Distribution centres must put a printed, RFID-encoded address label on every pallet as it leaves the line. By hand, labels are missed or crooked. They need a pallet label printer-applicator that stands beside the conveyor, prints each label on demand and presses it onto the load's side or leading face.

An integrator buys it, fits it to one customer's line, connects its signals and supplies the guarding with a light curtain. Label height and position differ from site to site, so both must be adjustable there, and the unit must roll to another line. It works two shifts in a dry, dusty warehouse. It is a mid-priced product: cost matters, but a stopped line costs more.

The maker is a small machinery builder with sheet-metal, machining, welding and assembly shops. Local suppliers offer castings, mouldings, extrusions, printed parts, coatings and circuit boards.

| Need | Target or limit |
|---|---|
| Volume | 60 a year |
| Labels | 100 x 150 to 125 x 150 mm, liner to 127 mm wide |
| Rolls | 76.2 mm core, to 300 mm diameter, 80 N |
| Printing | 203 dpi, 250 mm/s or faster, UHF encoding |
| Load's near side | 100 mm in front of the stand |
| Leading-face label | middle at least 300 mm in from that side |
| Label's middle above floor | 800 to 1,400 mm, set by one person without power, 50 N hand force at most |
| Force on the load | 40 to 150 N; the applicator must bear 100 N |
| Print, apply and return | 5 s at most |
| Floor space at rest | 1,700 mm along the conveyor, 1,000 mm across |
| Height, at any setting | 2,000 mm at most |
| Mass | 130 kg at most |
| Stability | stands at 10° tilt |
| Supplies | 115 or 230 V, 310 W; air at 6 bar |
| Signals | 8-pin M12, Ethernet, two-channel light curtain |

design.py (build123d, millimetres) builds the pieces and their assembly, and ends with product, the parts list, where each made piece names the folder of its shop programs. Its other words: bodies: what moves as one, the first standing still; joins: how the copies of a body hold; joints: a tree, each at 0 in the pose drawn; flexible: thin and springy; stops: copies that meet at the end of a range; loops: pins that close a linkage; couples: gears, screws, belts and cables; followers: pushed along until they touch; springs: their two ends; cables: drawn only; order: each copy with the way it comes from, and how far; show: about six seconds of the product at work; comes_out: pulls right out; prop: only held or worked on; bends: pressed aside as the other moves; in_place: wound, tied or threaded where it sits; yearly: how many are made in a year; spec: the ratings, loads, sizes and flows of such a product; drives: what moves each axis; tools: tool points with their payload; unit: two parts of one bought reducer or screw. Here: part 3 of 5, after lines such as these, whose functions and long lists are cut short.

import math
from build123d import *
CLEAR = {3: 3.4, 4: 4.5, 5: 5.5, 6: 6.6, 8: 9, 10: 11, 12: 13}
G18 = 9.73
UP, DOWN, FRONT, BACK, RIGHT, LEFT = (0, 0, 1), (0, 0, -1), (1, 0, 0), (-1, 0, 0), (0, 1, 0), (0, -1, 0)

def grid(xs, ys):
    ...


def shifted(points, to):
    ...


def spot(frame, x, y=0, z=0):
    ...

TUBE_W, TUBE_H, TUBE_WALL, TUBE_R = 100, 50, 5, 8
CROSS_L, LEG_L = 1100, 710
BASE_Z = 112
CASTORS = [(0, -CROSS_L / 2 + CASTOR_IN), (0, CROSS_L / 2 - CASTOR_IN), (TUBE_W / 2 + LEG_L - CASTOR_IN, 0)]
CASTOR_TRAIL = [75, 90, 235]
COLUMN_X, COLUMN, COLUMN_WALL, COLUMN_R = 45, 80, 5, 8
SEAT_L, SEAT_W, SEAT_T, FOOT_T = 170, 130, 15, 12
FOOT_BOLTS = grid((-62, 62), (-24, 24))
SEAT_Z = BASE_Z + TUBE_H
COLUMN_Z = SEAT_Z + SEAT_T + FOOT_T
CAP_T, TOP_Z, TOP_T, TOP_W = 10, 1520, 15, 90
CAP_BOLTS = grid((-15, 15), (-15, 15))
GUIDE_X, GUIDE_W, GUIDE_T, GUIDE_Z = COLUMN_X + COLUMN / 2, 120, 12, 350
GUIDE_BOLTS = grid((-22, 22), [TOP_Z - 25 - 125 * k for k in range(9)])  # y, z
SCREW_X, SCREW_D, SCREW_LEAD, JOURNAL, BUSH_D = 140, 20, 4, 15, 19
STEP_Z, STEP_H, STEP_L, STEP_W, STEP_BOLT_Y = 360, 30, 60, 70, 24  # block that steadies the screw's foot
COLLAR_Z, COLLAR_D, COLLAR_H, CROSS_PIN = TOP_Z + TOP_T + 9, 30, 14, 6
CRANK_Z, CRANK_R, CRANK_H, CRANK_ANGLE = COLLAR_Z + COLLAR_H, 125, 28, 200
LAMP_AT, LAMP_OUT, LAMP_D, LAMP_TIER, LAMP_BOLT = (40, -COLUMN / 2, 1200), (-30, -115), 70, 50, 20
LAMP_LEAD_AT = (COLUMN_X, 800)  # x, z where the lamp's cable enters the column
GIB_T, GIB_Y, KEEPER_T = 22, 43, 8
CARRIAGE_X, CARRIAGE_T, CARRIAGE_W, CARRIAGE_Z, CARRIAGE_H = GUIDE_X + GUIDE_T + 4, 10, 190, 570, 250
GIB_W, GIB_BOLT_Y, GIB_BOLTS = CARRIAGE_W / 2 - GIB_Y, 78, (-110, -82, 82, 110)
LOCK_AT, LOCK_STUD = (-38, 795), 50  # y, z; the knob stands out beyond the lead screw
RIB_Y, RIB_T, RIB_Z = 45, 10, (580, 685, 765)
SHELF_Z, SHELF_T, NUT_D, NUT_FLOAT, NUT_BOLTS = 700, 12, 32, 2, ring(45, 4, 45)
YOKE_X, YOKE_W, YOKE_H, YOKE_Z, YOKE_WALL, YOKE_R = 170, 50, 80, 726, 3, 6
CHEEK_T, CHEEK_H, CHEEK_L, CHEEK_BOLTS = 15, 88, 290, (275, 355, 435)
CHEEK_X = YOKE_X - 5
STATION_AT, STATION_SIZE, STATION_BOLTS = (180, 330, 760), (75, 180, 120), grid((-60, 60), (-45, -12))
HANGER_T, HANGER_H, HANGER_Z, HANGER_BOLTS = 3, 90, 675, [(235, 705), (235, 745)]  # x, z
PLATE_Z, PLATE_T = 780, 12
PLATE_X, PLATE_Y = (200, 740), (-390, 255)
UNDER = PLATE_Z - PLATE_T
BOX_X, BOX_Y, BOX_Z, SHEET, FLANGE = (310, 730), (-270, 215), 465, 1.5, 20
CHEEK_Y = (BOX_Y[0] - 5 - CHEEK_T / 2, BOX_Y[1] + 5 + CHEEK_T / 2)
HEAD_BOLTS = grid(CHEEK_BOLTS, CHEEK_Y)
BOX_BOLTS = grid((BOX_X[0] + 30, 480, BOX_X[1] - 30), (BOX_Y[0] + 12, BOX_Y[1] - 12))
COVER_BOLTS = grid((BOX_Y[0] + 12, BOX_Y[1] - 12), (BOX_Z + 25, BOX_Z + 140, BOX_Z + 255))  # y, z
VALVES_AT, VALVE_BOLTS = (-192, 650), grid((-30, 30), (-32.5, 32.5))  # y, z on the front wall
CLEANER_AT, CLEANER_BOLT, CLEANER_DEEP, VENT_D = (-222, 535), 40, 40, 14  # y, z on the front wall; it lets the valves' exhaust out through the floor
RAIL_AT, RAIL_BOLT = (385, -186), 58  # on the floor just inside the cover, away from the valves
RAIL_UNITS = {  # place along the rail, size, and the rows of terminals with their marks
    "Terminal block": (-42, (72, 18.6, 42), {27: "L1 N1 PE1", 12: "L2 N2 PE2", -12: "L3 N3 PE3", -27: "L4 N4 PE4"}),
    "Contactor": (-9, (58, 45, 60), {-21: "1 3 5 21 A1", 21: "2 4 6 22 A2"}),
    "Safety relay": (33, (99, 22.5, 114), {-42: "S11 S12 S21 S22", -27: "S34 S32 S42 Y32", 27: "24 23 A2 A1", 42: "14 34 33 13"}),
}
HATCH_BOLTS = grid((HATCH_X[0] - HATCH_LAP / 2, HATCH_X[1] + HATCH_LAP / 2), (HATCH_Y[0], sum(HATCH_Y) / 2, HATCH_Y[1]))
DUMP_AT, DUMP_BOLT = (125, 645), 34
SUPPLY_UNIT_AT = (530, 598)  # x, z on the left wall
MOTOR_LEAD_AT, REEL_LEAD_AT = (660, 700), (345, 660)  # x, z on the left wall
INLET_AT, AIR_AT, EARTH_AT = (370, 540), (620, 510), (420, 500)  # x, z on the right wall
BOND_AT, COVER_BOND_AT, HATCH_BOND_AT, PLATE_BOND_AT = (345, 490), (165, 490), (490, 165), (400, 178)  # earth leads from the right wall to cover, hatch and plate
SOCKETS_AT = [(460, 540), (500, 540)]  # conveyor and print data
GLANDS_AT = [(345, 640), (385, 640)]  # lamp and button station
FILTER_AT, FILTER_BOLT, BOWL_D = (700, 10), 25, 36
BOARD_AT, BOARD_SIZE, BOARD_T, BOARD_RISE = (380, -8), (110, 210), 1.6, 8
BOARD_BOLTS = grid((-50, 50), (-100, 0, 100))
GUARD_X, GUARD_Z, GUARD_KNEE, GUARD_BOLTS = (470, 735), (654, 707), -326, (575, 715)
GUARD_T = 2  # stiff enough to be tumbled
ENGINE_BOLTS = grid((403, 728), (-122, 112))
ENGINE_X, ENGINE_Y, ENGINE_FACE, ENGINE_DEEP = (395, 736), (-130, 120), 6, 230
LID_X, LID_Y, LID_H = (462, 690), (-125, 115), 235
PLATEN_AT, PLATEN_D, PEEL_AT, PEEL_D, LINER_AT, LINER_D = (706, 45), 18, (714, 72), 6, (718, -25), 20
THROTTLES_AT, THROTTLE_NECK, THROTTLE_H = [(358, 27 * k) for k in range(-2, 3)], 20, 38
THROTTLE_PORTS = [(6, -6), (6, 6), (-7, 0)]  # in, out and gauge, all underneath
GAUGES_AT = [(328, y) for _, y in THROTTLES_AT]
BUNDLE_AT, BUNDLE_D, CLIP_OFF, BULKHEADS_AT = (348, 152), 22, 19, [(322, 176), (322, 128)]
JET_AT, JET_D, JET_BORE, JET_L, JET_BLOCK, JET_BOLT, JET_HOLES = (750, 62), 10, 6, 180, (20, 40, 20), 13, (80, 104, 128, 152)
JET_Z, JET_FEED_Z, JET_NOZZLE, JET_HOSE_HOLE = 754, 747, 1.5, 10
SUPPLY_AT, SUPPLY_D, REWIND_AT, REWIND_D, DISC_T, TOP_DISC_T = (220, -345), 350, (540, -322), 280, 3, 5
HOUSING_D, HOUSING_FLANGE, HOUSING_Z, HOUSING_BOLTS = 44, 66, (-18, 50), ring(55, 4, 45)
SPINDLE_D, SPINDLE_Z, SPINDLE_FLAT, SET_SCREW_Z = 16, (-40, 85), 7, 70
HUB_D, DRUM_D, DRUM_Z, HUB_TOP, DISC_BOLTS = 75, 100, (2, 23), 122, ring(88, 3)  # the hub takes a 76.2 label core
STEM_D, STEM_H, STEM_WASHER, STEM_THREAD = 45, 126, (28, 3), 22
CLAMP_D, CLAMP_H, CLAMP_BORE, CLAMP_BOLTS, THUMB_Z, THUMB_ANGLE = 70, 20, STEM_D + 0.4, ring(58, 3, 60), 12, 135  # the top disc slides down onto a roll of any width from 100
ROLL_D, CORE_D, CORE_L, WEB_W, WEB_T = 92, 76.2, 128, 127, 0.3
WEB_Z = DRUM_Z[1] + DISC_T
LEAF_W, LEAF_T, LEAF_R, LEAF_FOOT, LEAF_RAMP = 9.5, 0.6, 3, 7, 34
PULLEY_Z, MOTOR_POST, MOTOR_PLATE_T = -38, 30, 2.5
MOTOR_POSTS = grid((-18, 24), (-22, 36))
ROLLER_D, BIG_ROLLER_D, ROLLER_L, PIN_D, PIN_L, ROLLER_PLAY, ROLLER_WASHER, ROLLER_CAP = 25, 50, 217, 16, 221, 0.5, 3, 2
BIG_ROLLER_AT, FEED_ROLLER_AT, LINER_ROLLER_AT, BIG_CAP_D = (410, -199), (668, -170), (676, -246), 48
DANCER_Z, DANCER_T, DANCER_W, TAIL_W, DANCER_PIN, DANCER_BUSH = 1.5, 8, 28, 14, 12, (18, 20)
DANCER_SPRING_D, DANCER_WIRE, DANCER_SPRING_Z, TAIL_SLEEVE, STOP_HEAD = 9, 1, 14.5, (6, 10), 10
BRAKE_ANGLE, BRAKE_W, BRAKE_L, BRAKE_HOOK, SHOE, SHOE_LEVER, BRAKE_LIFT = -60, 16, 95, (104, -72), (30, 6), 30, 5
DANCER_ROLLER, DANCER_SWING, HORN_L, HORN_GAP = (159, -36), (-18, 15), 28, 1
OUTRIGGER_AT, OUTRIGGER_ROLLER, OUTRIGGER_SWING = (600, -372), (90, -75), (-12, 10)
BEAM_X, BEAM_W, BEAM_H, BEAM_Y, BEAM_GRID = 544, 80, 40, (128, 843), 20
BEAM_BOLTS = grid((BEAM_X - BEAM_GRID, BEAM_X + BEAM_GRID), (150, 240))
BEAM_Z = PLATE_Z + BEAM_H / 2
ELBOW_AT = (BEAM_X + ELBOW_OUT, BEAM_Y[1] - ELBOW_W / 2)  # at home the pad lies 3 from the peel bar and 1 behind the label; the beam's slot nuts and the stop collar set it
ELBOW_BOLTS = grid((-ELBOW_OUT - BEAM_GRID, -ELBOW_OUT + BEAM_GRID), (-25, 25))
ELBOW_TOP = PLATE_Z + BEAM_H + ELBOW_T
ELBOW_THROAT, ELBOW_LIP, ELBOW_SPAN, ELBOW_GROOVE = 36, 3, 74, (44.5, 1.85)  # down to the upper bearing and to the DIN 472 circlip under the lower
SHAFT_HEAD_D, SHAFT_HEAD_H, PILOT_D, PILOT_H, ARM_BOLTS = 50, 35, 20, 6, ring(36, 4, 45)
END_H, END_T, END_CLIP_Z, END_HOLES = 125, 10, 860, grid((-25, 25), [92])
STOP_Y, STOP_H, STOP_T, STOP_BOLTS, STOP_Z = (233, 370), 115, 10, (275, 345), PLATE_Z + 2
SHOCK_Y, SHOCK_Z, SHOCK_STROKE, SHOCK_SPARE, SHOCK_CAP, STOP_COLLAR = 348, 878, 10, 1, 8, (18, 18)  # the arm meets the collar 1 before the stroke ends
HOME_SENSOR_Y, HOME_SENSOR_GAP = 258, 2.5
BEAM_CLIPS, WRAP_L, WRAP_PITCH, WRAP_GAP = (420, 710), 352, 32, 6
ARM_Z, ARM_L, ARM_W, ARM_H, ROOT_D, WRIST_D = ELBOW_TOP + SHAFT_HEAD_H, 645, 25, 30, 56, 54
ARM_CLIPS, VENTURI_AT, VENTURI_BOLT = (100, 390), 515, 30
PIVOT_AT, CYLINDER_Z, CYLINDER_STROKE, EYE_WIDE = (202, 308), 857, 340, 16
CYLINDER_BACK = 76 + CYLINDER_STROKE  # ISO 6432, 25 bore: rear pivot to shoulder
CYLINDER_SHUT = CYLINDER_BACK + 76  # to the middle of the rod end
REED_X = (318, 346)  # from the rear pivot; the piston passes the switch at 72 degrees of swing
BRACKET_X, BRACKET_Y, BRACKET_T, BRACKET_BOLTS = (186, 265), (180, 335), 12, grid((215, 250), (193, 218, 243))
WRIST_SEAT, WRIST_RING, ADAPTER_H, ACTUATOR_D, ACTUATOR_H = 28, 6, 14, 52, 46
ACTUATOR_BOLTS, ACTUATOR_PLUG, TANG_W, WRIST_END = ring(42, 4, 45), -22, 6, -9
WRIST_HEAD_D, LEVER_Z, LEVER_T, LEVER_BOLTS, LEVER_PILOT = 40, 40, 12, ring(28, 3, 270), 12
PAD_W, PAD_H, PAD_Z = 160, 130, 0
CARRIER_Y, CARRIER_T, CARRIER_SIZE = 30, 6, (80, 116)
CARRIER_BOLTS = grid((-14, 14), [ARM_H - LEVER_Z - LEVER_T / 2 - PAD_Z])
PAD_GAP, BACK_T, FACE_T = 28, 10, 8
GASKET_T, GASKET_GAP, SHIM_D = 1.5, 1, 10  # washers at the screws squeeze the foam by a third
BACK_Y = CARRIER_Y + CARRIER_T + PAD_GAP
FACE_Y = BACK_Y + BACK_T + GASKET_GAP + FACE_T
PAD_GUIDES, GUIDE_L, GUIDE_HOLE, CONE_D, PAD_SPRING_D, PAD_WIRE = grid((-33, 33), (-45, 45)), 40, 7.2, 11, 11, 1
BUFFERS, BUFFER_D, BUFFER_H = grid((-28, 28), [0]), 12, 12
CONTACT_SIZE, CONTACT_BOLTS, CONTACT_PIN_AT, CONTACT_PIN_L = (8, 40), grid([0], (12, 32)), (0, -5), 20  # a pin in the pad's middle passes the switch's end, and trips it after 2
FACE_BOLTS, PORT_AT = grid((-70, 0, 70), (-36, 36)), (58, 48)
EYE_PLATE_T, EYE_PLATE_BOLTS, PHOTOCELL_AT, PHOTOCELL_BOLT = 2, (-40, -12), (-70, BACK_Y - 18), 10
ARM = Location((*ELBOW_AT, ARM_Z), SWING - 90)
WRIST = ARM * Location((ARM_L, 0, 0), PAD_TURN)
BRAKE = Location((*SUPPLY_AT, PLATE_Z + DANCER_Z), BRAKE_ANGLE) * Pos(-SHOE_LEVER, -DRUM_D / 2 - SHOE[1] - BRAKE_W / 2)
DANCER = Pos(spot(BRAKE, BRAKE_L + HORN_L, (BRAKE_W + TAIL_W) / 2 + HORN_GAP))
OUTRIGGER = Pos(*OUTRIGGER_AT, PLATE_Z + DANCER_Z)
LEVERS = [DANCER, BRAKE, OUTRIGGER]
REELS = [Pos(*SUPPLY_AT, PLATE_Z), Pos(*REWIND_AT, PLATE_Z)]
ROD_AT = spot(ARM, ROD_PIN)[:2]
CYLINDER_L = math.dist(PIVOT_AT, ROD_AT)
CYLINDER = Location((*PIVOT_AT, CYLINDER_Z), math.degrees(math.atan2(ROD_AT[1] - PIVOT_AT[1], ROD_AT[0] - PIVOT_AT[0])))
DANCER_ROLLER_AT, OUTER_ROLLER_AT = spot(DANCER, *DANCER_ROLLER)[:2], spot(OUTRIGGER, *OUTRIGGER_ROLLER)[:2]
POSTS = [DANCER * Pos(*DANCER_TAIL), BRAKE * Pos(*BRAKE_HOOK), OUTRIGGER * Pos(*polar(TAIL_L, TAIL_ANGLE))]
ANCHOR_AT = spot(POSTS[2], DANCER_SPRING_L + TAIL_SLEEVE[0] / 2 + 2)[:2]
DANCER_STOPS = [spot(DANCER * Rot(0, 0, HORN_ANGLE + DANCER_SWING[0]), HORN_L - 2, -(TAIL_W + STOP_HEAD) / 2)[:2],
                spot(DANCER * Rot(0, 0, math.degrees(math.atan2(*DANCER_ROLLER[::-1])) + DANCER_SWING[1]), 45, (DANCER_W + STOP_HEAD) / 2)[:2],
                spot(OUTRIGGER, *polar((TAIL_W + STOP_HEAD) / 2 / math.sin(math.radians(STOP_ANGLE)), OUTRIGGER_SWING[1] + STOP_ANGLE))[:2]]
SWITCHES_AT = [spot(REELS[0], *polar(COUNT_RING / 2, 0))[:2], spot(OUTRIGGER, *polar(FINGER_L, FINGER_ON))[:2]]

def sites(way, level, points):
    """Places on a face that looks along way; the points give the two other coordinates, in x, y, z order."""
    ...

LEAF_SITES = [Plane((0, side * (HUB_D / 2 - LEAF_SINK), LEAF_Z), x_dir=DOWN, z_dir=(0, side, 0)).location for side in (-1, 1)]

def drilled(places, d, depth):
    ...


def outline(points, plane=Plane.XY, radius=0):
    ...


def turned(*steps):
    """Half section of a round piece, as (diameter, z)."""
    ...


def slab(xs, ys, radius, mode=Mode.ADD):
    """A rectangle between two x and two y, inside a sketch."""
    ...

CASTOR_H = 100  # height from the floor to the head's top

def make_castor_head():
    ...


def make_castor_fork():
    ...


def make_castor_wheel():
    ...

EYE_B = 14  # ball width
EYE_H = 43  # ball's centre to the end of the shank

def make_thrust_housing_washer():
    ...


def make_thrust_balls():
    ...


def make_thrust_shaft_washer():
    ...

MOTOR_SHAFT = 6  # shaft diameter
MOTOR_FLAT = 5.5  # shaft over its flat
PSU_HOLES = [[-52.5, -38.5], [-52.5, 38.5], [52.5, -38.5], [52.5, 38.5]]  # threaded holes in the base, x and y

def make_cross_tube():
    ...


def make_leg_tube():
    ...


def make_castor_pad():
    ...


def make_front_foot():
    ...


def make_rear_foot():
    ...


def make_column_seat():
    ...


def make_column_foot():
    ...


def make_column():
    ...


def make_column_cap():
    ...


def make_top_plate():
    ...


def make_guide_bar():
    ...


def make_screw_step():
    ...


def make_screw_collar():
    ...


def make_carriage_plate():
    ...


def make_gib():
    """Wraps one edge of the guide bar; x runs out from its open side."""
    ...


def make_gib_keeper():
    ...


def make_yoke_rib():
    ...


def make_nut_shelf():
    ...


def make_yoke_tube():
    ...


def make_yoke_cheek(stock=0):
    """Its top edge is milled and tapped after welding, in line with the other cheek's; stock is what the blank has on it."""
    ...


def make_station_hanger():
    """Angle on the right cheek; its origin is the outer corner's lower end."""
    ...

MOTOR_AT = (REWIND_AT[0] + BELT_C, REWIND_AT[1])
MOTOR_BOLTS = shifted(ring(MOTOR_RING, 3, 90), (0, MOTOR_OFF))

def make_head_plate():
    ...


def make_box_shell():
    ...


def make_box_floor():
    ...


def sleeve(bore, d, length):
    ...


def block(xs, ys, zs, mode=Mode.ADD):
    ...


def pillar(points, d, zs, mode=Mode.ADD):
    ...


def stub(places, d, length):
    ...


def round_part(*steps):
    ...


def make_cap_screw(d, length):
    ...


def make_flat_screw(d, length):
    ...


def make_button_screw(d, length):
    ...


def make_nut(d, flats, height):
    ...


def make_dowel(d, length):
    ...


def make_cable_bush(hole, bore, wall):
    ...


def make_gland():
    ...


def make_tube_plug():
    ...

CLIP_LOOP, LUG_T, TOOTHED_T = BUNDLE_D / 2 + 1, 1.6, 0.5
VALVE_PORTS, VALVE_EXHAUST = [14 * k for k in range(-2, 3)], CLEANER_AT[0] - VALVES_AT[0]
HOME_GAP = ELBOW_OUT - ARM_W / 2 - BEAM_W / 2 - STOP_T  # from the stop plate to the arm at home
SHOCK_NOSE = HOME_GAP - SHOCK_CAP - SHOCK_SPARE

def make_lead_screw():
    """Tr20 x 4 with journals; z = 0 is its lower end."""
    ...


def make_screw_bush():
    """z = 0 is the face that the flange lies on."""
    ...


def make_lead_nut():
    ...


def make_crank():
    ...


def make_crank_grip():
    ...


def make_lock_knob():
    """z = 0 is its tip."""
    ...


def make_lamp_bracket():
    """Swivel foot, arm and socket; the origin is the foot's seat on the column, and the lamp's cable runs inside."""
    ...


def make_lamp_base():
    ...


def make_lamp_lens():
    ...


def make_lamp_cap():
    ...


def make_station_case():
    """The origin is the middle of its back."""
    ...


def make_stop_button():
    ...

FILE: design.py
def make_engine_pinch_bar():
    with BuildPart() as bar:
        with BuildSketch():
            RectangleRounded(10, 34, 3)
        extrude(amount=LID_H - 25 - ENGINE_FACE)
    return bar.part


def make_engine_ribbon():
    """Both ribbon spindles with their rolls, under their tie plate."""
    with BuildPart() as ribbon:
        for at, d in (((530, -55), 85), ((535, 50), 55)):
            pillar([at], 25, (ENGINE_FACE, LID_H - 22))
            pillar([at], d, (20, LID_H - 45))
        extrude(outline([(505, -75), (560, -90), (645, -70), (645, 60), (560, 80), (505, 70)], Plane.XY.offset(LID_H - 30), 10), 4)
        pillar([(600, -30)], 34, (LID_H - 28, LID_H - 14))  # head latch
    return ribbon.part


def make_engine_lid():  # it opens on its hinges to change the ribbon, and is drawn shut
    (back, front), (left, right) = LID_X, LID_Y
    side = lambda w: [(back - 8 + w, ENGINE_FACE - w), (front + w, ENGINE_FACE - w), (front + w, LID_H - w), (back + 14 + w / 2, LID_H - w), (back + w, LID_H - 16 - w / 2)]
    with BuildPart() as lid:
        extrude(outline(side(0), Plane.XZ.offset(-left)), right - left, dir=RIGHT)
        fillet([e for e in lid.edges() if abs(e.center().Y - sum(LID_Y) / 2) > 100 and e.center().Z > 20 and e.center().X < front - 1], 6)
        extrude(outline(side(3), Plane.XZ.offset(-left - 3)), right - left - 6, dir=RIGHT, mode=Mode.SUBTRACT)
        block((front - 18, front), (left, 0), (0, LID_H - 40), Mode.SUBTRACT)  # the web comes in here
        block((front - 18, front), (0, right), (0, LID_H - 40), Mode.SUBTRACT)
        with BuildSketch(Plane.XY.offset(LID_H)):
            slab((back + 36, front - 22), (left + 28, right - 28), 8)
        extrude(amount=-3, mode=Mode.SUBTRACT)
        for y in (-70, 70):  # hinges
            block((back - 16, back - 3), (y - 22, y + 22), (70, 105))
    return lid.part


def make_engine_window():
    (back, front), (left, right) = LID_X, LID_Y
    with BuildPart() as pane:
        with BuildSketch(Plane.XY.offset(LID_H - 5)):
            slab((back + 28, front - 14), (left + 20, right - 20), 8)
        extrude(amount=2)
    return pane.part


def make_engine_panel():
    with BuildPart() as panel:
        with BuildSketch(Plane.XY.offset(ENGINE_FACE)):
            slab((398, 450), (-95, 98), 5)
        extrude(amount=58)
        pillar(grid((413, 433), (38, 58, 78)), 11, (60, 66))
    return panel.part


def make_engine_display():
    with BuildPart() as display:
        block((411, 437), (-78, 15), (ENGINE_FACE + 58, ENGINE_FACE + 59))
    return display.part


def make_cylinder_barrel():
    """The origin is the rear pivot; the rod points along x."""
    with BuildPart() as barrel:
        with Locations(Rot(0, 90, 0)):
            add(round_part((0, 12), (30, 12), (30, 29), (26.5, 29), (26.5, CYLINDER_BACK - 17), (30, CYLINDER_BACK - 17), (30, CYLINDER_BACK), (22, CYLINDER_BACK), (22, CYLINDER_BACK + 22),
                           (10.1, CYLINDER_BACK + 22), (10.1, CYLINDER_BACK - 17), (25, CYLINDER_BACK - 17), (25, 29), (0, 29)))
        pillar([(0, 0)], 22, (-EYE_WIDE / 2, EYE_WIDE / 2))
        block((0, 13), (-11, 11), (-EYE_WIDE / 2, EYE_WIDE / 2))
        block(REED_X, (-20, -12.8), (-4, 4))  # reed switch
        drilled([Pos(0, 0, EYE_WIDE / 2)], 8, EYE_WIDE)
        drilled(sites(UP, 15, grid((20.5, CYLINDER_BACK - 8.5), [0])), G18, 6)
    return barrel.part


def make_cylinder_rod():
    """Along z, drawn in."""
    return round_part((0, 29), (24.9, 29), (24.9, 59), (10, 59), (10, CYLINDER_BACK + 50), (0, CYLINDER_BACK + 50))


def make_air_elbow():
    with BuildPart() as elbow:
        revolve(turned((0, -5), (G18, -5), (G18, 0), (13, 0), (13, 4), (11, 4), (11, 15), (0, 15)), Axis.Z)
        stub(sites(FRONT, 0, [(0, 9.5)]), 10, 18)
        drilled(sites(FRONT, 18, [(0, 9.5)]), 6, 20)
        drilled(sites(DOWN, -5, [(0, 0)]), 4.5, 14)
    return elbow.part


def make_shock_body():
    with BuildPart() as body:
        revolve(turned((0, -62), (14, -62), (14, SHOCK_NOSE), (4.1, SHOCK_NOSE), (4.1, -30), (0, -30)), Axis.Z)
        add(make_nut(13, 19, HOME_GAP - STOP_COLLAR[1]))
    return body.part


def make_shock_plunger():
    tip = SHOCK_NOSE + SHOCK_STROKE
    return round_part((0, -15), (4, -15), (4, tip), (12, tip), (12, tip + SHOCK_CAP - 1), (10, tip + SHOCK_CAP), (0, tip + SHOCK_CAP))


def make_barrel_sensor(d, ahead, behind, flats):
    with BuildPart() as sensor:
        pillar([(0, 0)], d, (-behind, ahead))
        add(make_nut(d - 1, flats, 4))
    return sensor.part


def make_contact_sensor():
    """Lies on the carrier's front, which is z = 0; it senses at y = 0."""
    side, long = CONTACT_SIZE
    with BuildPart() as sensor:
        block((-side / 2, side / 2), (0, long), (-side, 0))
        drilled(sites(UP, 0, CONTACT_BOLTS), 3, side)
    return sensor.part


def make_actuator_case():
    """Motor, gear, encoder and driver in one case; z = 0 is its mounting face."""
    with BuildPart() as case:
        revolve(turned((0, -ACTUATOR_H), (ACTUATOR_D, -ACTUATOR_H), (ACTUATOR_D, 0), (26.9, 0), (26.9, 2), (12.1, 2), (12.1, -30), (0, -30)), Axis.Z)
        stub([Rot(0, 0, ACTUATOR_PLUG) * p for p in sites(BACK, -20, [(0, -30)])], 10, 18)  # M8 plug
        drilled(sites(UP, 0, ACTUATOR_BOLTS), CLEAR[4], ACTUATOR_H)
    return case.part


def make_actuator_shaft():
    end = ADAPTER_H + WRIST_END
    with BuildPart() as shaft:
        pillar([(0, 0)], 12, (-29.9, end + 6.5))
        for ys in ((-7, -TANG_W / 2), (TANG_W / 2, 7)):
            block((-7, 7), ys, (end - 0.5, end + 7), Mode.SUBTRACT)
    return shaft.part


def make_venturi():
    with BuildPart() as venturi:
        block((-45, 45), (-12, 12), (0, 20))
        stub(sites(LEFT, -12, grid((-16, 0, 16), [10])), 11, 14)  # supply, blow-off, vacuum switch
        stub(sites(FRONT, 45, [(0, 10)]), 12, 14)  # vacuum
        stub(sites(BACK, -45, [(0, 10)]), 14, 22)  # silencer
        drilled(sites(UP, 20, grid((-VENTURI_BOLT, VENTURI_BOLT), [0])), CLEAR[4], 20)
    return venturi.part


def make_photocell():
    with BuildPart() as cell:
        block((-8, 8), (-16, 16), (0, 30))
        chamfer(cell.edges().filter_by(Axis.X).group_by(Axis.Z)[-1].sort_by(Axis.Y)[0], 6)
        stub(sites(BACK, -8, [(-6, 18)]), 9, 9)
        drilled(sites(DOWN, 0, grid([0], (-PHOTOCELL_BOLT, PHOTOCELL_BOLT))), 3, 7)
    return cell.part


def make_valve_bank():
    with BuildPart() as bank:
        block((-55, 55), (-45, 45), (0, 22))
        for k in range(-2, 3):
            block((20 * k - 9, 20 * k + 9), (-50, 50), (22, 50))
        stub(sites(LEFT, -45, grid(VALVE_PORTS, [11])), 11, 12)
        stub(sites(RIGHT, 45, grid((0, VALVE_EXHAUST), [11])), 14, 12)  # supply and exhaust
        drilled(sites(DOWN, 0, VALVE_BOLTS), 4, 10)
    return bank.part


def make_dump_valve():
    with BuildPart() as valve:
        block((-17, 17), (-42, 42), (0, 40))
        block((-11, 11), (-72, -42), (6, 34))
        drilled(sites(DOWN, 0, grid([0], (-DUMP_BOLT, DUMP_BOLT))), 4, 10)
    return valve.part


def make_exhaust_cleaner():
    """z = 0 is the wall, and y points down."""
    with BuildPart() as cleaner:
        block((-18, 18), (-CLEANER_BOLT - 6, CLEANER_BOLT + 6), (0, CLEANER_DEEP))
        stub(sites(FRONT, 18, [(-10, CLEANER_DEEP / 2)]), 14, 12)  # from the dump valve
        stub(sites(RIGHT, CLEANER_BOLT, [(0, CLEANER_DEEP / 2)]), VENT_D, CLEANER_AT[1] - CLEANER_BOLT - BOX_Z + 4)
        drilled(sites(DOWN, 0, grid([0], (-CLEANER_BOLT, CLEANER_BOLT))), 4, 10)
    return cleaner.part


def make_air_filter():
    with BuildPart() as unit:
        block((-20, 20), (-31, 31), (0, 60))
        revolve(turned((0, -116), (BOWL_D - 6, -116), (BOWL_D, -112), (BOWL_D, 60), (0, 60)), Axis.Z)
        drilled(sites(DOWN, 0, grid([0], (-FILTER_BOLT, FILTER_BOLT))), 4, 10)
    return unit.part


def make_rail():
    """EN 60715 top hat, 35 x 7.5, along y."""
    half = [(13.5, 0), (13.5, 6.5), (17.5, 6.5), (17.5, 7.5), (12.5, 7.5), (12.5, 1)]
    with BuildPart() as rail:
        extrude(outline(half + [(-x, z) for x, z in half[::-1]], Plane.XZ), RAIL_BOLT + 7, both=True)
        drilled(sites(UP, 1, grid([0], (-RAIL_BOLT, RAIL_BOLT))), CLEAR[4], 1)
    return rail.part


def entries(name):
    """The terminals of a unit on the rail, by their marks."""
    _, (_, width, _), rows = RAIL_UNITS[name]
    return {mark: (x, width * ((k + 0.5) / len(row.split()) - 0.5)) for x, row in rows.items() for k, mark in enumerate(row.split())}


def make_rail_module(name):
    """Clips on the rail; its terminals face +z."""
    length, width, height = RAIL_UNITS[name][1]
    with BuildPart() as module:
        block((-length / 2, length / 2), (-width / 2, width / 2), (4.5, height))
        block((-17.5, 17.5), (-width, width), (6.5, 7.5), Mode.SUBTRACT)
        block((-16, 16), (-width, width), (0, 7), Mode.SUBTRACT)
        drilled(sites(UP, height, entries(name).values()), 3.5, 6)
    return module.part


def make_panel_socket(bore):
    with BuildPart() as part:
        revolve(turned((bore, -14), (16, -14), (16, 0), (21, 0), (21, 4), (15, 4), (15, 15), (bore, 15)), Axis.Z)
    return part.part


def make_throttle():
    """Goes in from below, and a ring nut holds it; z = 0 is the head plate's top."""
    with BuildPart() as valve:
        revolve(turned((0, -PLATE_T), (THROTTLE_NECK, -PLATE_T), (THROTTLE_NECK, 6), (15, 6), (15, 8), (18, 8), (18, 22), (15, 24), (0, 24)), Axis.Z)
        block((-12.5, 12.5), (-12.5, 12.5), (-PLATE_T - THROTTLE_H, -PLATE_T))
        stub(sites(DOWN, -PLATE_T - THROTTLE_H, THROTTLE_PORTS), 10, 10)
    return valve.part


def make_gauge():
    """Its taper thread, 8 long, goes in by 5."""
    return round_part((0, -5), (G18, -5), (G18, 3), (23, 3), (23, 15), (19, 15), (19, 14), (0, 14))


def make_gauge_fitting():
    with BuildPart() as fitting:
        revolve(turned((4, -6), (G18, -6), (G18, 14.5), (8, 14.5), (8, 16.5), (4, 16.5)), Axis.Z)
        add(make_nut(8, 13, 5))
    return fitting.part


def make_bulkhead():
    return round_part((6, -24), (14, -24), (14, 0), (18, 0), (18, 5), (13, 5), (13, 26), (6, 26))


def make_earth_lug():
    with BuildPart() as lug:
        with BuildSketch():
            Circle(4)
            slab((0, 14), (-2, 2), 0.5)
            Circle(2.15, mode=Mode.SUBTRACT)
        extrude(amount=LUG_T)
        stub(sites(FRONT, 7, [(0, 2.15)]), 4.2, 7)
        drilled(sites(FRONT, 14, [(0, 2.15)]), 2.6, 6)
    return lug.part


def make_standoff(length):
    """M4, male at the top and female below."""
    with BuildPart() as post:
        with BuildSketch():
            RegularPolygon(3.5, 6, major_radius=False)
        extrude(amount=-length)
        pillar([(0, 0)], 4, (0, 8))
        drilled(sites(DOWN, -length, [(0, 0)]), 4, 10)
    return post.part


def make_label_web():
    """From the supply roll through the engine to the rewind: each turn is a centre and a radius, positive where the web bends left."""
    turns = [(SUPPLY_AT, -ROLL_D / 2), (DANCER_ROLLER_AT, ROLLER_D / 2), (BIG_ROLLER_AT, -BIG_ROLLER_D / 2), (FEED_ROLLER_AT, ROLLER_D / 2), (PLATEN_AT, -PLATEN_D / 2), (PEEL_AT, -PEEL_D / 2),
             (LINER_AT, -LINER_D / 2), (OUTER_ROLLER_AT, -ROLLER_D / 2), (LINER_ROLLER_AT, ROLLER_D / 2), (REWIND_AT, ROLL_D / 2)]
    turns = [(Vector(at), r + math.copysign(WEB_T / 2 + 0.03, r)) for at, r in turns]
    lefts = []
    for (a, ra), (b, rb) in zip(turns, turns[1:]):
        heading = math.atan2((b - a).Y, (b - a).X) - math.asin((rb - ra) / (b - a).length)
        lefts.append(Vector(-math.sin(heading), math.cos(heading)))
    with BuildPart() as web:
        with BuildSketch():
            with BuildLine():
                ends = []
                for side in (-WEB_T / 2, WEB_T / 2):
                    runs = [(a - n * (ra + side), b - n * (rb + side)) for (a, ra), (b, rb), n in zip(turns, turns[1:], lefts)]
                    for run in runs:
                        Line(*run)
                    for (p, q), (r, _) in zip(runs, runs[1:]):
                        TangentArc(q, r, tangent=q - p)
                    ends.append((runs[0][0], runs[-1][1]))
                for pair in zip(*ends):
                    Line(*pair)
            make_face()
        extrude(amount=WEB_W, dir=UP)
    return web.part


# ---- Places

FLIP = Rot(180, 0, 0)
SWIVELS = [Location((*at, CASTOR_H), trail) for at, trail in zip(CASTORS, CASTOR_TRAIL)]
SCREW = Location((SCREW_X, 0, 0), CRANK_ANGLE)
TOWER = Pos(*LAMP_AT) * Pos(*LAMP_OUT, 35)
CARRIAGE_MID = CARRIAGE_Z + CARRIAGE_H / 2
GIB_SIDES = [Plane((0, side * GIB_Y, 0), x_dir=(0, side, 0), z_dir=FRONT).location for side in (-1, 1)]
FRONT_WALL, RIGHT_WALL = BOX_X[1] - SHEET, BOX_Y[1] - SHEET
RAIL = Pos(*RAIL_AT, BOX_Z + SHEET)
SUPPLY_UNIT = sites(RIGHT, BOX_Y[0] + SHEET, [SUPPLY_UNIT_AT])[0] * Rot(0, 0, 180)
BOARD = Pos(*BOARD_AT, BOX_Z + BOARD_RISE)
JET = Pos(*JET_AT, UNDER + PLATE_T / 2)
JET_TUBE = Location((*JET_AT, JET_Z), 125)

MOTOR_Z = UNDER - MOTOR_POST - MOTOR_PLATE_T
MOTOR = Location((*MOTOR_AT, MOTOR_Z), 180)
PINION = Location((*MOTOR_AT, PLATE_Z + PULLEY_Z), -90)
PINS = [*sites(UP, PLATE_Z, [BIG_ROLLER_AT, FEED_ROLLER_AT, LINER_ROLLER_AT]), OUTRIGGER * Pos(*OUTRIGGER_ROLLER, DANCER_T), DANCER * Pos(*DANCER_ROLLER, DANCER_T)]
CLAMPS = [reel * Location((0, 0, WEB_Z + CORE_L), THUMB_ANGLE) for reel in REELS]
SPRING_SITES = [Plane((*spot(a, 0)[:2], PLATE_Z + DANCER_SPRING_Z), z_dir=Vector(b) - Vector(spot(a, 0)[:2])).location * Pos(0, 0, TAIL_SLEEVE[0] / 2)
                for a, b in ((POSTS[0], spot(POSTS[1], 0)[:2]), (POSTS[2], ANCHOR_AT))]
# The inner faces that take an earth lug, on bare metal: mains earth, then the bond from the wall to cover, hatch and plate
EARTH_SITES = [*sites(LEFT, RIGHT_WALL, [EARTH_AT, BOND_AT]), *sites(FRONT, BOX_X[0], [COVER_BOND_AT]), *sites(UP, BOX_Z, [HATCH_BOND_AT]), *sites(DOWN, UNDER, [PLATE_BOND_AT])]
ELBOW = Pos(*ELBOW_AT, ELBOW_TOP)
ELBOW_SITES = shifted(ELBOW_BOLTS, ELBOW_AT)
STOP_FACE = BEAM_X + BEAM_W / 2 + STOP_T
SHOCK, HOME_SENSOR = sites(FRONT, STOP_FACE, grid((SHOCK_Y, HOME_SENSOR_Y), [SHOCK_Z]))
CLIP_SITES = [*[p * Rot(0, 0, 180) for p in sites(BACK, BEAM_X - BEAM_W / 2, grid(BEAM_CLIPS, [BEAM_Z]))], sites(RIGHT, BEAM_Y[1] + END_T, [(BEAM_X, END_CLIP_Z)])[0] * Rot(0, 0, 180)]
BEAM_WRAP = sites(RIGHT, BEAM_CLIPS[0] - 30, [(BEAM_X - BEAM_W / 2 - CLIP_LOOP, BEAM_Z - CLIP_OFF)])[0]
ARM_WRAP = ARM * sites(FRONT, ARM_CLIPS[0] - 20, [(-CLIP_OFF, ARM_H + CLIP_LOOP)])[0]
ROD_END = CYLINDER * Plane((CYLINDER_L, 0, 0), x_dir=RIGHT, z_dir=FRONT).location
TIP = ARM * Pos(ARM_L, 0, ARM_H) * FLIP
ACTUATOR_SOCKET = TIP * Rot(0, 0, ACTUATOR_PLUG) * sites(BACK, -38, [(0, -ADAPTER_H - 30)])[0]
ACTUATOR_TOP = ARM * Pos(ARM_L, 0, ARM_H + ADAPTER_H + ACTUATOR_H)
LEAD_CLIP = ACTUATOR_TOP * Pos(*ACTUATOR_BOLTS[1])
SPINDLE = WRIST * Pos(0, 0, ARM_H) * Rot(0, 180, 0)
PAD_TOP = WRIST * Pos(0, 0, PAD_Z + PAD_H / 2)


def on_reels(z):
    return [reel * Pos(0, 0, z) for reel in REELS]


def on_pad(y, points=((0, 0),)):
    return [WRIST * p for p in sites(LEFT, y, shifted(points, (0, PAD_Z)))]


PLACES = {
    # Stand
    "Cross tube": [Pos(0, 0, BASE_Z + TUBE_H / 2)],
    "Leg tube": [Pos(TUBE_W / 2, 0, BASE_Z + TUBE_H / 2)],
    "Castor pad": sites(UP, CASTOR_H, CASTORS),
    "Front foot": [Location((CASTORS[2][0], side * TUBE_W / 2, 0), side * 90) for side in (1, -1)],
    "Rear foot": [Location((-TUBE_W / 2, 0, 0), 180)],
    "Column seat": [Pos(COLUMN_X, 0, SEAT_Z)],
    "Tube plug": sites(LEFT, -CROSS_L / 2, [(0, BASE_Z + TUBE_H / 2)]) + sites(RIGHT, CROSS_L / 2, [(0, BASE_Z + TUBE_H / 2)]) + sites(FRONT, TUBE_W / 2 + LEG_L, [(0, BASE_Z + TUBE_H / 2)]),
    "Castor head": SWIVELS,
    "Castor fork": SWIVELS,
    "Castor wheel": SWIVELS,
    "Column foot": [Pos(COLUMN_X, 0, SEAT_Z + SEAT_T)],
    "Column": [Pos(COLUMN_X, 0, COLUMN_Z)],
    "Column cap": [Pos(COLUMN_X, 0, TOP_Z - CAP_T)],
    "Foot screw": sites(UP, COLUMN_Z, shifted(FOOT_BOLTS, (COLUMN_X, 0))),
    "Guide bar": [Pos(GUIDE_X, 0, GUIDE_Z)],
    "Guide screw": sites(FRONT, GUIDE_X + GUIDE_T, GUIDE_BOLTS),
    "Screw step": [Pos(GUIDE_X + GUIDE_T, 0, STEP_Z)],
    "Step screw": sites(FRONT, GUIDE_X + GUIDE_T + STEP_L, grid((-STEP_BOLT_Y, STEP_BOLT_Y), [STEP_Z + STEP_H / 2])),
    "Screw bush": sites(UP, STEP_Z + STEP_H, [(SCREW_X, 0)]) + sites(DOWN, TOP_Z, [(SCREW_X, 0)]),
    "Top plate": [Pos(COLUMN_X, 0, TOP_Z)],
    "Top screw": sites(UP, TOP_Z + TOP_T, shifted(CAP_BOLTS, (COLUMN_X, 0))),
    "Thrust seat": [Pos(SCREW_X, 0, TOP_Z + TOP_T)],
    "Thrust balls": [Pos(SCREW_X, 0, TOP_Z + TOP_T)],
    "Thrust washer": [Pos(SCREW_X, 0, TOP_Z + TOP_T)],
    "Lead screw": [SCREW * Pos(0, 0, STEP_Z + 2)],
    "Screw collar": [SCREW * Pos(0, 0, COLLAR_Z)],
    "Crank": [SCREW * Pos(0, 0, CRANK_Z)],
    "Crank grip": [SCREW * Pos(CRANK_R, 0, CRANK_Z + CRANK_H)],
    "Cross pin": [SCREW * p for p in sites(FRONT, -14, [(0, COLLAR_Z + COLLAR_H / 2), (0, CRANK_Z + 10)])],
    "Lamp bracket": [Pos(*LAMP_AT)],
    "Lamp base": [TOWER],
    "Green lens": [TOWER],
    "Amber lens": [TOWER * Pos(0, 0, LAMP_TIER)],
    "Red lens": [TOWER * Pos(0, 0, 2 * LAMP_TIER)],
    "Lamp cap": [TOWER * Pos(0, 0, 3 * LAMP_TIER)],
    "Lamp screw": sites(LEFT, LAMP_AT[1] - 8, grid([LAMP_AT[0]], (LAMP_AT[2] - LAMP_BOLT, LAMP_AT[2] + LAMP_BOLT))),
    "Column gland": sites(RIGHT, COLUMN / 2, [LAMP_LEAD_AT]),
    "Lamp cable bush": sites(LEFT, -COLUMN / 2, [LAMP_AT[::2]]),
    # Carriage and yoke
    "Carriage plate": sites(FRONT, CARRIAGE_X, [(0, CARRIAGE_MID)]),
    "Yoke rib": sites(LEFT, RIB_Y + RIB_T, [(CARRIAGE_X + CARRIAGE_T, RIB_Z[0])]) + sites(LEFT, -RIB_Y, [(CARRIAGE_X + CARRIAGE_T, RIB_Z[0])]),
    "Nut shelf": [Pos(SCREW_X, 0, SHELF_Z)],
    "Yoke tube": [Pos(YOKE_X + YOKE_W / 2, sum(CHEEK_Y) / 2, YOKE_Z)],
    "Yoke cheek": [sites(LEFT, y + CHEEK_T / 2, [(CHEEK_X, UNDER)])[0] for y in CHEEK_Y],
    "Gib": [Pos(CARRIAGE_X - GIB_T, 0, CARRIAGE_MID) * p for p in GIB_SIDES],
    "Gib keeper": [Pos(CARRIAGE_X - GIB_T - KEEPER_T, 0, CARRIAGE_MID) * p for p in GIB_SIDES],
    "Gib screw": sites(FRONT, CARRIAGE_X + CARRIAGE_T, shifted(grid((-GIB_BOLT_Y, GIB_BOLT_Y), GIB_BOLTS), (0, CARRIAGE_MID))),
    "Lead nut": [Pos(SCREW_X, 0, SHELF_Z)],
    "Nut screw": sites(DOWN, SHELF_Z - 12, shifted(NUT_BOLTS, (SCREW_X, 0))),
    "Lock knob": sites(FRONT, GUIDE_X + GUIDE_T, [LOCK_AT]),
    "Station hanger": [Pos(STATION_AT[0], CHEEK_Y[1] + CHEEK_T / 2, HANGER_Z)],
    "Hanger screw": sites(RIGHT, CHEEK_Y[1] + CHEEK_T / 2 + HANGER_T, HANGER_BOLTS),
    "Station case": [Pos(*STATION_AT)],
    "Stop button": [Pos(*STATION_AT) * Pos(-55, -10, STATION_SIZE[2] / 2)],
    "Station screw": sites(FRONT, STATION_AT[0] + HANGER_T, shifted(STATION_BOLTS, STATION_AT[1:])),
    # Plate and control box
    "Head plate": [Pos(0, 0, UNDER)],
    "Head washer": sites(UP, PLATE_Z, HEAD_BOLTS),
    "Head screw": sites(UP, PLATE_Z + 1.6, HEAD_BOLTS),
    "Box shell": [Pos(0, 0, BOX_Z)],
    "Box floor": [Pos(0, 0, BOX_Z)],
    "Box cover": sites(FRONT, BOX_X[0] - SHEET, [(0, BOX_Z)]),
    "Box nut": sites(DOWN, UNDER - SHEET, BOX_BOLTS),
    "Box screw": sites(UP, PLATE_Z, BOX_BOLTS),
    "Cover nut": sites(FRONT, BOX_X[0] + SHEET, COVER_BOLTS),
    "Cover screw": sites(BACK, BOX_X[0] - SHEET, COVER_BOLTS),
    "Box hatch": [Pos(0, 0, BOX_Z - SHEET)],
    "Hatch nut": sites(UP, BOX_Z + SHEET, HATCH_BOLTS),
    "Hatch screw": sites(DOWN, BOX_Z - SHEET, HATCH_BOLTS),
    "Valve bank": sites(BACK, FRONT_WALL, [VALVES_AT]),
    "Dump valve": sites(BACK, FRONT_WALL, [DUMP_AT]),
    "Exhaust cleaner": sites(BACK, FRONT_WALL, [CLEANER_AT]),
    "Valve screw": sites(FRONT, BOX_X[1], shifted(VALVE_BOLTS, VALVES_AT) + shifted(grid([0], (-DUMP_BOLT, DUMP_BOLT)), DUMP_AT) + shifted(grid([0], (-CLEANER_BOLT, CLEANER_BOLT)), CLEANER_AT)),
    "Rail": [RAIL],
    "Rail screw": sites(DOWN, BOX_Z, shifted(grid([0], (-RAIL_BOLT, RAIL_BOLT)), RAIL_AT)),
    "Rail nut": [RAIL * p for p in sites(UP, 1, grid([0], (-RAIL_BOLT, RAIL_BOLT)))],
    **{name: [RAIL * Pos(0, along_rail, 0)] for name, (along_rail, _, _) in RAIL_UNITS.items()},
    "Power supply": [SUPPLY_UNIT],
    "Terminal cover": [SUPPLY_UNIT],
    "Supply washer": sites(LEFT, BOX_Y[0], shifted(PSU_HOLES, SUPPLY_UNIT_AT)),
    "Supply screw": sites(LEFT, BOX_Y[0] - 0.8, shifted(PSU_HOLES, SUPPLY_UNIT_AT)),
    "Mains inlet": sites(RIGHT, BOX_Y[1], [INLET_AT]),
    "Mains rocker": sites(RIGHT, BOX_Y[1], [INLET_AT]),
    "Earth stud": [p * Pos(0, 0, -SHEET) * FLIP for p in EARTH_SITES[:-1]],
    "Earth washer": EARTH_SITES,
    "Earth lug": [p * Pos(0, 0, TOOTHED_T) for p in EARTH_SITES],
    "Earth nut": [p * Pos(0, 0, TOOTHED_T + LUG_T) for p in EARTH_SITES[:-1]],
    "Earth screw": [EARTH_SITES[-1] * Pos(0, 0, TOOTHED_T + LUG_T)],
    "Signal socket": sites(RIGHT, BOX_Y[1], SOCKETS_AT[:1]),
    "Data socket": sites(RIGHT, BOX_Y[1], SOCKETS_AT[1:]),
    "Air inlet": sites(RIGHT, BOX_Y[1], [AIR_AT]),
    "Panel nut": sites(LEFT, RIGHT_WALL, [*SOCKETS_AT, AIR_AT, *GLANDS_AT]) + sites(RIGHT, BOX_Y[0] + SHEET, [MOTOR_LEAD_AT, REEL_LEAD_AT]),
    "Cable gland": sites(RIGHT, BOX_Y[1], GLANDS_AT) + sites(LEFT, BOX_Y[0], [MOTOR_LEAD_AT, REEL_LEAD_AT]),
    "Air filter": [Pos(*FILTER_AT, BOX_Z + SHEET)],
    "Filter screw": sites(DOWN, BOX_Z, shifted(grid([0], (-FILTER_BOLT, FILTER_BOLT)), FILTER_AT)),
    "Board standoff": sites(UP, BOX_Z, shifted(BOARD_BOLTS, BOARD_AT)),
    "Controller board": [BOARD],
    "Board screw": [BOARD * p for p in sites(UP, BOARD_T, BOARD_BOLTS)],
    "Air knob": sites(UP, PLATE_Z, THROTTLES_AT),
    "Knob nut": sites(UP, PLATE_Z, THROTTLES_AT),
    "Air gauge": sites(UP, PLATE_Z, GAUGES_AT),
    "Gauge fitting": sites(DOWN, UNDER, GAUGES_AT),
    "Bulkhead": sites(UP, PLATE_Z, BULKHEADS_AT),
    "Bundle bush": sites(UP, PLATE_Z, [BUNDLE_AT]),
    "Jet hose bush": sites(FRONT, BOX_X[1], [(JET_AT[1], JET_FEED_Z)]),
    # Print engine
    "Engine frame": [Pos(0, 0, PLATE_Z)],
    "Engine lid": [Pos(0, 0, PLATE_Z)],
    "Engine window": [Pos(0, 0, PLATE_Z)],
    "Engine ribbon": [Pos(0, 0, PLATE_Z)],
    "Engine panel": [Pos(0, 0, PLATE_Z)],
    "Engine display": [Pos(0, 0, PLATE_Z)],
    "Engine pinch bar": [Pos(731, 8, PLATE_Z + ENGINE_FACE)],
    "Engine platen": [Pos(*PLATEN_AT, PLATE_Z)],
    "Engine screw": sites(UP, PLATE_Z + ENGINE_FACE, ENGINE_BOLTS),
    "Jet block": [JET],
    "Jet block screw": [JET * p for p in sites(FRONT, JET_BLOCK[0] / 2, grid((-JET_BOLT, JET_BOLT), [0]))],
    "Jet tube": [JET_TUBE],
    "Jet plug": [JET_TUBE * Pos(0, 0, JET_L)],
    "Jet elbow": [Pos(*JET_AT, JET_Z)],
    "Jet set screw": [JET * p for p in sites(FRONT, JET_D / 2 + 5, [(0, 0)])],
    # Reels and rewind drive
    "Reel housing": REELS,
    "Housing screw": [reel * p for reel in REELS for p in sites(DOWN, HOUSING_Z[0], HOUSING_BOLTS)],
    "Reel bearing outer ring": on_reels(HOUSING_Z[1] - 8),
    "Reel bearing inner ring": on_reels(HOUSING_Z[1] - 8),
    "Supply bearing outer ring": on_reels(HOUSING_Z[0])[:1],
    "Supply bearing inner ring": on_reels(HOUSING_Z[0])[:1],
    "Backstop outer ring": on_reels(HOUSING_Z[0])[1:],
    "Backstop inner ring": on_reels(HOUSING_Z[0])[1:],
    "Reel shaft": REELS,
    "Reel circlip": on_reels(HOUSING_Z[0] - 1.05),
    "Reel hub": REELS,
    "Hub set screw": [reel * sites(FRONT, SPINDLE_FLAT + 25, [(0, SET_SCREW_Z)])[0] for reel in REELS],
    "Core leaf": [reel * p for p in LEAF_SITES for reel in REELS],
    "Leaf screw": [reel * p * Pos(0, 0, LEAF_T) for p in LEAF_SITES for reel in REELS],
    "Supply disc": on_reels(DRUM_Z[1])[:1],
    "Rewind disc": on_reels(DRUM_Z[1])[1:],
    "Disc screw": [reel * p for p in sites(UP, WEB_Z, DISC_BOLTS) for reel in REELS],
    "Reel stem": on_reels(HUB_TOP),
    "Stem washer": on_reels(HUB_TOP + STEM_H),
    "Stem screw": on_reels(HUB_TOP + STEM_H + STEM_WASHER[1]),
    "Label roll": on_reels(WEB_Z),
    "Supply top disc": CLAMPS[:1],
    "Rewind top disc": CLAMPS[1:],
    "Reel collar": [clamp * Pos(0, 0, TOP_DISC_T) for clamp in CLAMPS],
    "Collar screw": [clamp * p for p in sites(DOWN, 0, CLAMP_BOLTS) for clamp in CLAMPS],
    "Thumb screw": [clamp * sites(FRONT, STEM_D / 2, [(0, TOP_DISC_T + THUMB_Z)])[0] for clamp in CLAMPS],
    "Reel switch": sites(DOWN, UNDER, SWITCHES_AT),
    "Rewind pulley": on_reels(PULLEY_Z)[1:],
    "Pulley set screw": [REELS[1] * p for p in sites(FRONT, 10, [(0, PULLEY_Z + 3.5)])],
    "Motor post": sites(UP, UNDER, shifted(MOTOR_POSTS, MOTOR_AT)),
    "Motor plate": [Pos(*MOTOR_AT, MOTOR_Z)],
    "Motor plate screw": sites(DOWN, MOTOR_Z, shifted(MOTOR_POSTS, MOTOR_AT)),
    "Rewind motor": [MOTOR],
    "Motor shaft": [MOTOR],
    "Motor screw": sites(UP, MOTOR_Z + MOTOR_PLATE_T, shifted(MOTOR_BOLTS, MOTOR_AT)),
    "Motor pulley": [PINION],
    "Pinion set screw": [PINION * p for p in sites(FRONT, MOTOR_FLAT - MOTOR_SHAFT / 2 + 5, [(0, 3.5)])],
    "Rewind belt": [Location((*MOTOR_AT, PLATE_Z + PULLEY_Z + 11.5), 180)],
    "Drive guard": [Pos(0, 0, UNDER)],
    "Guard screw": sites(LEFT, PLATE_Y[0] - GUARD_T, grid(GUARD_BOLTS, [UNDER + PLATE_T / 2])),
    # Web path
    "Outrigger": [OUTRIGGER],
    "Roller pin": PINS,
    "Pin screw": [pin * Pos(0, 0, -PLATE_T) * FLIP for pin in PINS[:3]],
    "Arm pin screw": [pin * Pos(0, 0, -DANCER_T) * FLIP for pin in PINS[3:]],
    "Roller washer": PINS,
    "Large roller": [PINS[0] * Pos(0, 0, ROLLER_WASHER)],
    "Web roller": [pin * Pos(0, 0, ROLLER_WASHER) for pin in PINS[1:]],
    "Large roller cap": [PINS[0] * Pos(0, 0, PIN_L)],
    "Roller cap": [pin * Pos(0, 0, PIN_L) for pin in PINS[1:]],
    "Roller screw": [pin * Pos(0, 0, PIN_L + ROLLER_CAP) for pin in PINS],
    "Dancer": [DANCER],
    "Brake lever": [BRAKE],
    "Brake shoe": [BRAKE * Pos(SHOE_LEVER, BRAKE_W / 2, 0)],
    "Dancer bush": [lever * FLIP for lever in LEVERS],
    "Dancer pivot": [lever * FLIP for lever in LEVERS],
    "Dancer stop": sites(UP, PLATE_Z, DANCER_STOPS),
    "Dancer nut": [lever * Pos(0, 0, DANCER_T) for lever in LEVERS],
    "Anchor nut": sites(UP, PLATE_Z, [ANCHOR_AT]),
    "Tail sleeve": [post * Pos(0, 0, DANCER_T) for post in POSTS],
    "Tail screw": [post * Pos(0, 0, DANCER_T + TAIL_SLEEVE[1]) for post in POSTS],
    "Anchor screw": [Pos(*ANCHOR_AT, PLATE_Z + DANCER_SPRING_Z + DANCER_SPRING_D / 2 + 0.2)],
    "Dancer spring": SPRING_SITES,
    "Label web": [Pos(0, 0, PLATE_Z + WEB_Z + (CORE_L - WEB_W) / 2)],
    # Beam and elbow
    "Beam": sites(RIGHT, BEAM_Y[0], [(BEAM_X, BEAM_Z)]),
    "Slot nut": sites(DOWN, PLATE_Z, BEAM_BOLTS) + sites(UP, PLATE_Z + BEAM_H, ELBOW_SITES) + [p * Rot(0, 0, 90) for p in sites(FRONT, BEAM_X + BEAM_W / 2, grid(STOP_BOLTS, [BEAM_Z]))],
    "Clip nut": [p * Rot(0, 0, 90) for p in sites(BACK, BEAM_X - BEAM_W / 2, grid(BEAM_CLIPS, [BEAM_Z]))],
    "Beam washer": sites(DOWN, UNDER, BEAM_BOLTS),
    "Beam screw": sites(DOWN, UNDER - 1.6, BEAM_BOLTS),
    "End plate": sites(LEFT, BEAM_Y[1] + END_T, [(BEAM_X, BEAM_Z)]),
    "End screw": sites(RIGHT, BEAM_Y[1] + END_T, grid((BEAM_X - BEAM_GRID, BEAM_X + BEAM_GRID), [BEAM_Z])),
    "Stop plate": sites(FRONT, BEAM_X + BEAM_W / 2, [(STOP_Y[0], STOP_Z)]),
    "Stop screw": sites(FRONT, STOP_FACE, grid(STOP_BOLTS, [BEAM_Z])),
    "Shock absorber": [SHOCK],
    "Shock plunger": [SHOCK],
    "Stop collar": [SHOCK * Pos(0, 0, HOME_GAP - STOP_COLLAR[1])],
    "Home sensor": [HOME_SENSOR],
    "Elbow block": [ELBOW],
    "Elbow screw": sites(UP, ELBOW_TOP, ELBOW_SITES),
    "Elbow bearing outer ring": [ELBOW * Pos(0, 0, z) for z in (-ELBOW_LIP - 12, -ELBOW_SPAN)],
    "Elbow bearing inner ring": [ELBOW * Pos(0, 0, z) for z in (-ELBOW_LIP - 12, -ELBOW_SPAN)],
    "Elbow circlip": [ELBOW * Pos(0, 0, -ELBOW_SPAN - 1.8)],
    "Elbow shaft": [ARM * Pos(0, 0, -SHAFT_HEAD_H)],
    "Elbow spacer": [ELBOW * Pos(0, 0, 12 - ELBOW_SPAN)],
    "Elbow nut": [ELBOW * Pos(0, 0, -ELBOW_SPAN) * FLIP],
    "Beam clip": CLIP_SITES,
    "Beam wrap": [BEAM_WRAP],
    "Beam clip screw": [p * Pos(0, 0, 1.5) for p in CLIP_SITES],
    # Cylinder
    "Cylinder bracket": [Pos(*PIVOT_AT, PLATE_Z)],
    "Bracket screw": sites(UP, PLATE_Z + BRACKET_T, BRACKET_BOLTS),
    "Cylinder post": [Pos(*PIVOT_AT, PLATE_Z + BRACKET_T)],
    "Post screw": sites(DOWN, PLATE_Z, [PIVOT_AT]),
    "Cylinder pivot": [Pos(*PIVOT_AT, CYLINDER_Z - EYE_WIDE / 2)],
    "Cylinder barrel": [CYLINDER],
    "Cylinder rod": [CYLINDER * Pos(CYLINDER_L - CYLINDER_SHUT, 0, 0) * Rot(0, 90, 0)],
    "Port elbow": [CYLINDER * Location((x, 0, 15), turn) for x, turn in ((20.5, -90), (CYLINDER_BACK - 8.5, -90))],
    "Rod nut": [ROD_END * Pos(0, 0, -EYE_H) * FLIP],
    "Rod end": [ROD_END],
    "Rod end ball": [ROD_END],
    "Rod spacer": [Pos(*ROD_AT, CYLINDER_Z + EYE_B / 2)],
    "Rod screw": sites(DOWN, CYLINDER_Z - EYE_B / 2, [ROD_AT]),
    # Arm and wrist
    "Swing arm": [ARM],
    "Arm screw": [ARM * p for p in sites(UP, ARM_H, ARM_BOLTS)],
    "Arm clip": [ARM * Pos(x, 0, ARM_H) for x in ARM_CLIPS],
    "Arm wrap": [ARM_WRAP],
    "Arm clip screw": [ARM * Pos(x, 0, ARM_H + 1.5) for x in ARM_CLIPS],
    "Venturi": [ARM * Pos(VENTURI_AT, 0, ARM_H)],
    "Venturi screw": [ARM * Pos(VENTURI_AT + x, 0, ARM_H + 20) for x in (-VENTURI_BOLT, VENTURI_BOLT)],
    "Wrist bearing outer ring": [TIP * Pos(0, 0, z) for z in (WRIST_SEAT - 9, WRIST_SEAT - 18 - WRIST_RING)],
    "Wrist bearing inner ring": [TIP * Pos(0, 0, z) for z in (WRIST_SEAT - 9, WRIST_SEAT - 18 - WRIST_RING)],
    "Wrist ring": [TIP * Pos(0, 0, WRIST_SEAT - 9 - WRIST_RING)],
    "Wrist shaft": [SPINDLE],
    "Wrist circlip": [SPINDLE * Pos(0, 0, WRIST_SEAT - 18 - WRIST_RING - 1.05)],
    "Wrist adapter": [TIP],
    "Actuator case": [TIP * Pos(0, 0, -ADAPTER_H)],
    "Actuator shaft": [SPINDLE * Pos(0, 0, -ADAPTER_H)],
    "Lead clip": [LEAD_CLIP],
    "Actuator screw": [ACTUATOR_TOP * Pos(*at, 1.5 if k == 1 else 0) for k, at in enumerate(ACTUATOR_BOLTS)],
    "Pad lever": [SPINDLE * Pos(0, 0, LEVER_Z)],
    "Lever screw": [SPINDLE * p for p in sites(UP, LEVER_Z + LEVER_T, LEVER_BOLTS)],
    # Pad
    "Pad carrier": on_pad(CARRIER_Y + CARRIER_T),
    "Carrier washer": on_pad(CARRIER_Y + CARRIER_T + 1.6, CARRIER_BOLTS),
    "Carrier screw": [p * FLIP for p in on_pad(CARRIER_Y + CARRIER_T + 1.6, CARRIER_BOLTS)],
    "Contact sensor": on_pad(CARRIER_Y + CARRIER_T),
    "Contact screw": on_pad(CARRIER_Y, CONTACT_BOLTS),
    "Contact pin": [p * FLIP for p in on_pad(BACK_Y, [CONTACT_PIN_AT])],
    "Pad buffer": on_pad(CARRIER_Y + CARRIER_T, BUFFERS),
    "Pad spring": on_pad(BACK_Y, PAD_GUIDES),
    "Pad guide": on_pad(BACK_Y, PAD_GUIDES),
    "Pad cone": on_pad(CARRIER_Y, PAD_GUIDES),
    "Pad back": on_pad(BACK_Y + BACK_T),
    "Pad gasket": on_pad(FACE_Y - FACE_T + (GASKET_T - GASKET_GAP) / 2),
    "Gasket shim": on_pad(FACE_Y - FACE_T, FACE_BOLTS),
    "Pad face": on_pad(FACE_Y),
    "Face screw": [p * FLIP for p in on_pad(FACE_Y, FACE_BOLTS)],
    "Vacuum elbow": [p * Rot(0, 0, 90) for p in on_pad(BACK_Y, [PORT_AT])],
    "Photocell plate": [PAD_TOP],
    "Photocell plate screw": [PAD_TOP * p for p in sites(UP, EYE_PLATE_T, grid(EYE_PLATE_BOLTS, [BACK_Y + BACK_T / 2]))],
    "Photocell": [PAD_TOP * Pos(*PHOTOCELL_AT, EYE_PLATE_T)],
    "Photocell screw": [PAD_TOP * p for p in sites(DOWN, 0, shifted(grid([0], (-PHOTOCELL_BOLT, PHOTOCELL_BOLT)), PHOTOCELL_AT))],
}


def copies(name, shape):
    return [place * shape for place in PLACES[name]]


if __name__ == "__main__":
    assembly = Compound(children=[
        *copies("Cross tube", make_cross_tube()),  # Cross tube
        *copies("Leg tube", make_leg_tube()),  # Leg tube
        *copies("Castor pad", make_castor_pad()),  # Castor pad
        *copies("Front foot", make_front_foot()),  # Front foot
        *copies("Rear foot", make_rear_foot()),  # Rear foot
        *copies("Column seat", make_column_seat()),  # Column seat
        *copies("Tube plug", make_tube_plug()),  # Tube plug
        *copies("Castor head", make_castor_head()),  # Castor head
        *copies("Castor fork", make_castor_fork()),  # Castor fork
        *copies("Castor wheel", make_castor_wheel()),  # Castor wheel
        *copies("Column foot", make_column_foot()),  # Column foot
        *copies("Column", make_column()),  # Column
        *copies("Column cap", make_column_cap()),  # Column cap
        *copies("Foot screw", make_cap_screw(10, 25)),  # Foot screw
        *copies("Guide bar", make_guide_bar()),  # Guide bar
        *copies("Guide screw", make_flat_screw(5, 20)),  # Guide screw
        *copies("Screw step", make_screw_step()),  # Screw step
        *copies("Step screw", make_cap_screw(8, 70)),  # Step screw
        *copies("Screw bush", make_screw_bush()),  # Screw bush
        *copies("Top plate", make_top_plate()),  # Top plate
        *copies("Top screw", make_flat_screw(8, 25)),  # Top screw
        *copies("Thrust seat", make_thrust_housing_washer()),  # Thrust seat
        *copies("Thrust balls", make_thrust_balls()),  # Thrust balls
        *copies("Thrust washer", make_thrust_shaft_washer()),  # Thrust washer
        *copies("Lead screw", make_lead_screw()),  # Lead screw
        *copies("Screw collar", make_screw_collar()),  # Screw collar
        *copies("Crank", make_crank()),  # Crank
        *copies("Crank grip", make_crank_grip()),  # Crank grip
        *copies("Cross pin", make_dowel(CROSS_PIN, 28)),  # Cross pin
        *copies("Lamp bracket", make_lamp_bracket()),  # Lamp bracket
        *copies("Lamp base", make_lamp_base()),  # Lamp base
        *copies("Green lens", make_lamp_lens()),  # Green lens
        *copies("Amber lens", make_lamp_lens()),  # Amber lens
        *copies("Red lens", make_lamp_lens()),  # Red lens
        *copies("Lamp cap", make_lamp_cap()),  # Lamp cap
        *copies("Lamp screw", make_button_screw(5, 16)),  # Lamp screw
        *copies("Column gland", make_gland()),  # Column gland
        *copies("Lamp cable bush", make_cable_bush(12, 8, COLUMN_WALL)),  # Lamp cable bush
        *copies("Carriage plate", make_carriage_plate()),  # Carriage plate
        *copies("Yoke rib", make_yoke_rib()),  # Yoke rib
        *copies("Nut shelf", make_nut_shelf()),  # Nut shelf
        *copies("Yoke tube", make_yoke_tube()),  # Yoke tube

        *copies("Yoke cheek", make_yoke_cheek()),  # Yoke cheek
        *copies("Gib", make_gib()),  # Gib
        *copies("Gib keeper", make_gib_keeper()),  # Gib keeper
        *copies("Gib screw", make_cap_screw(8, 40)),  # Gib screw
        *copies("Lead nut", make_lead_nut()),  # Lead nut
        *copies("Nut screw", make_cap_screw(6, 25)),  # Nut screw
        *copies("Lock knob", make_lock_knob()),  # Lock knob
        *copies("Station hanger", make_station_hanger()),  # Station hanger
        *copies("Hanger screw", make_cap_screw(6, 16)),  # Hanger screw
        *copies("Station case", make_station_case()),  # Station case
        *copies("Stop button", make_stop_button()),  # Stop button
        *copies("Station screw", make_button_screw(4, 12)),  # Station screw
        *copies("Head plate", make_head_plate()),  # Head plate
        *copies("Head washer", sleeve(8.4, 16, 1.6)),  # Head washer
        *copies("Head screw", make_button_screw(8, 25)),  # Head screw
        *copies("Box shell", make_box_shell()),  # Box shell
        *copies("Box floor", make_box_floor()),  # Box floor
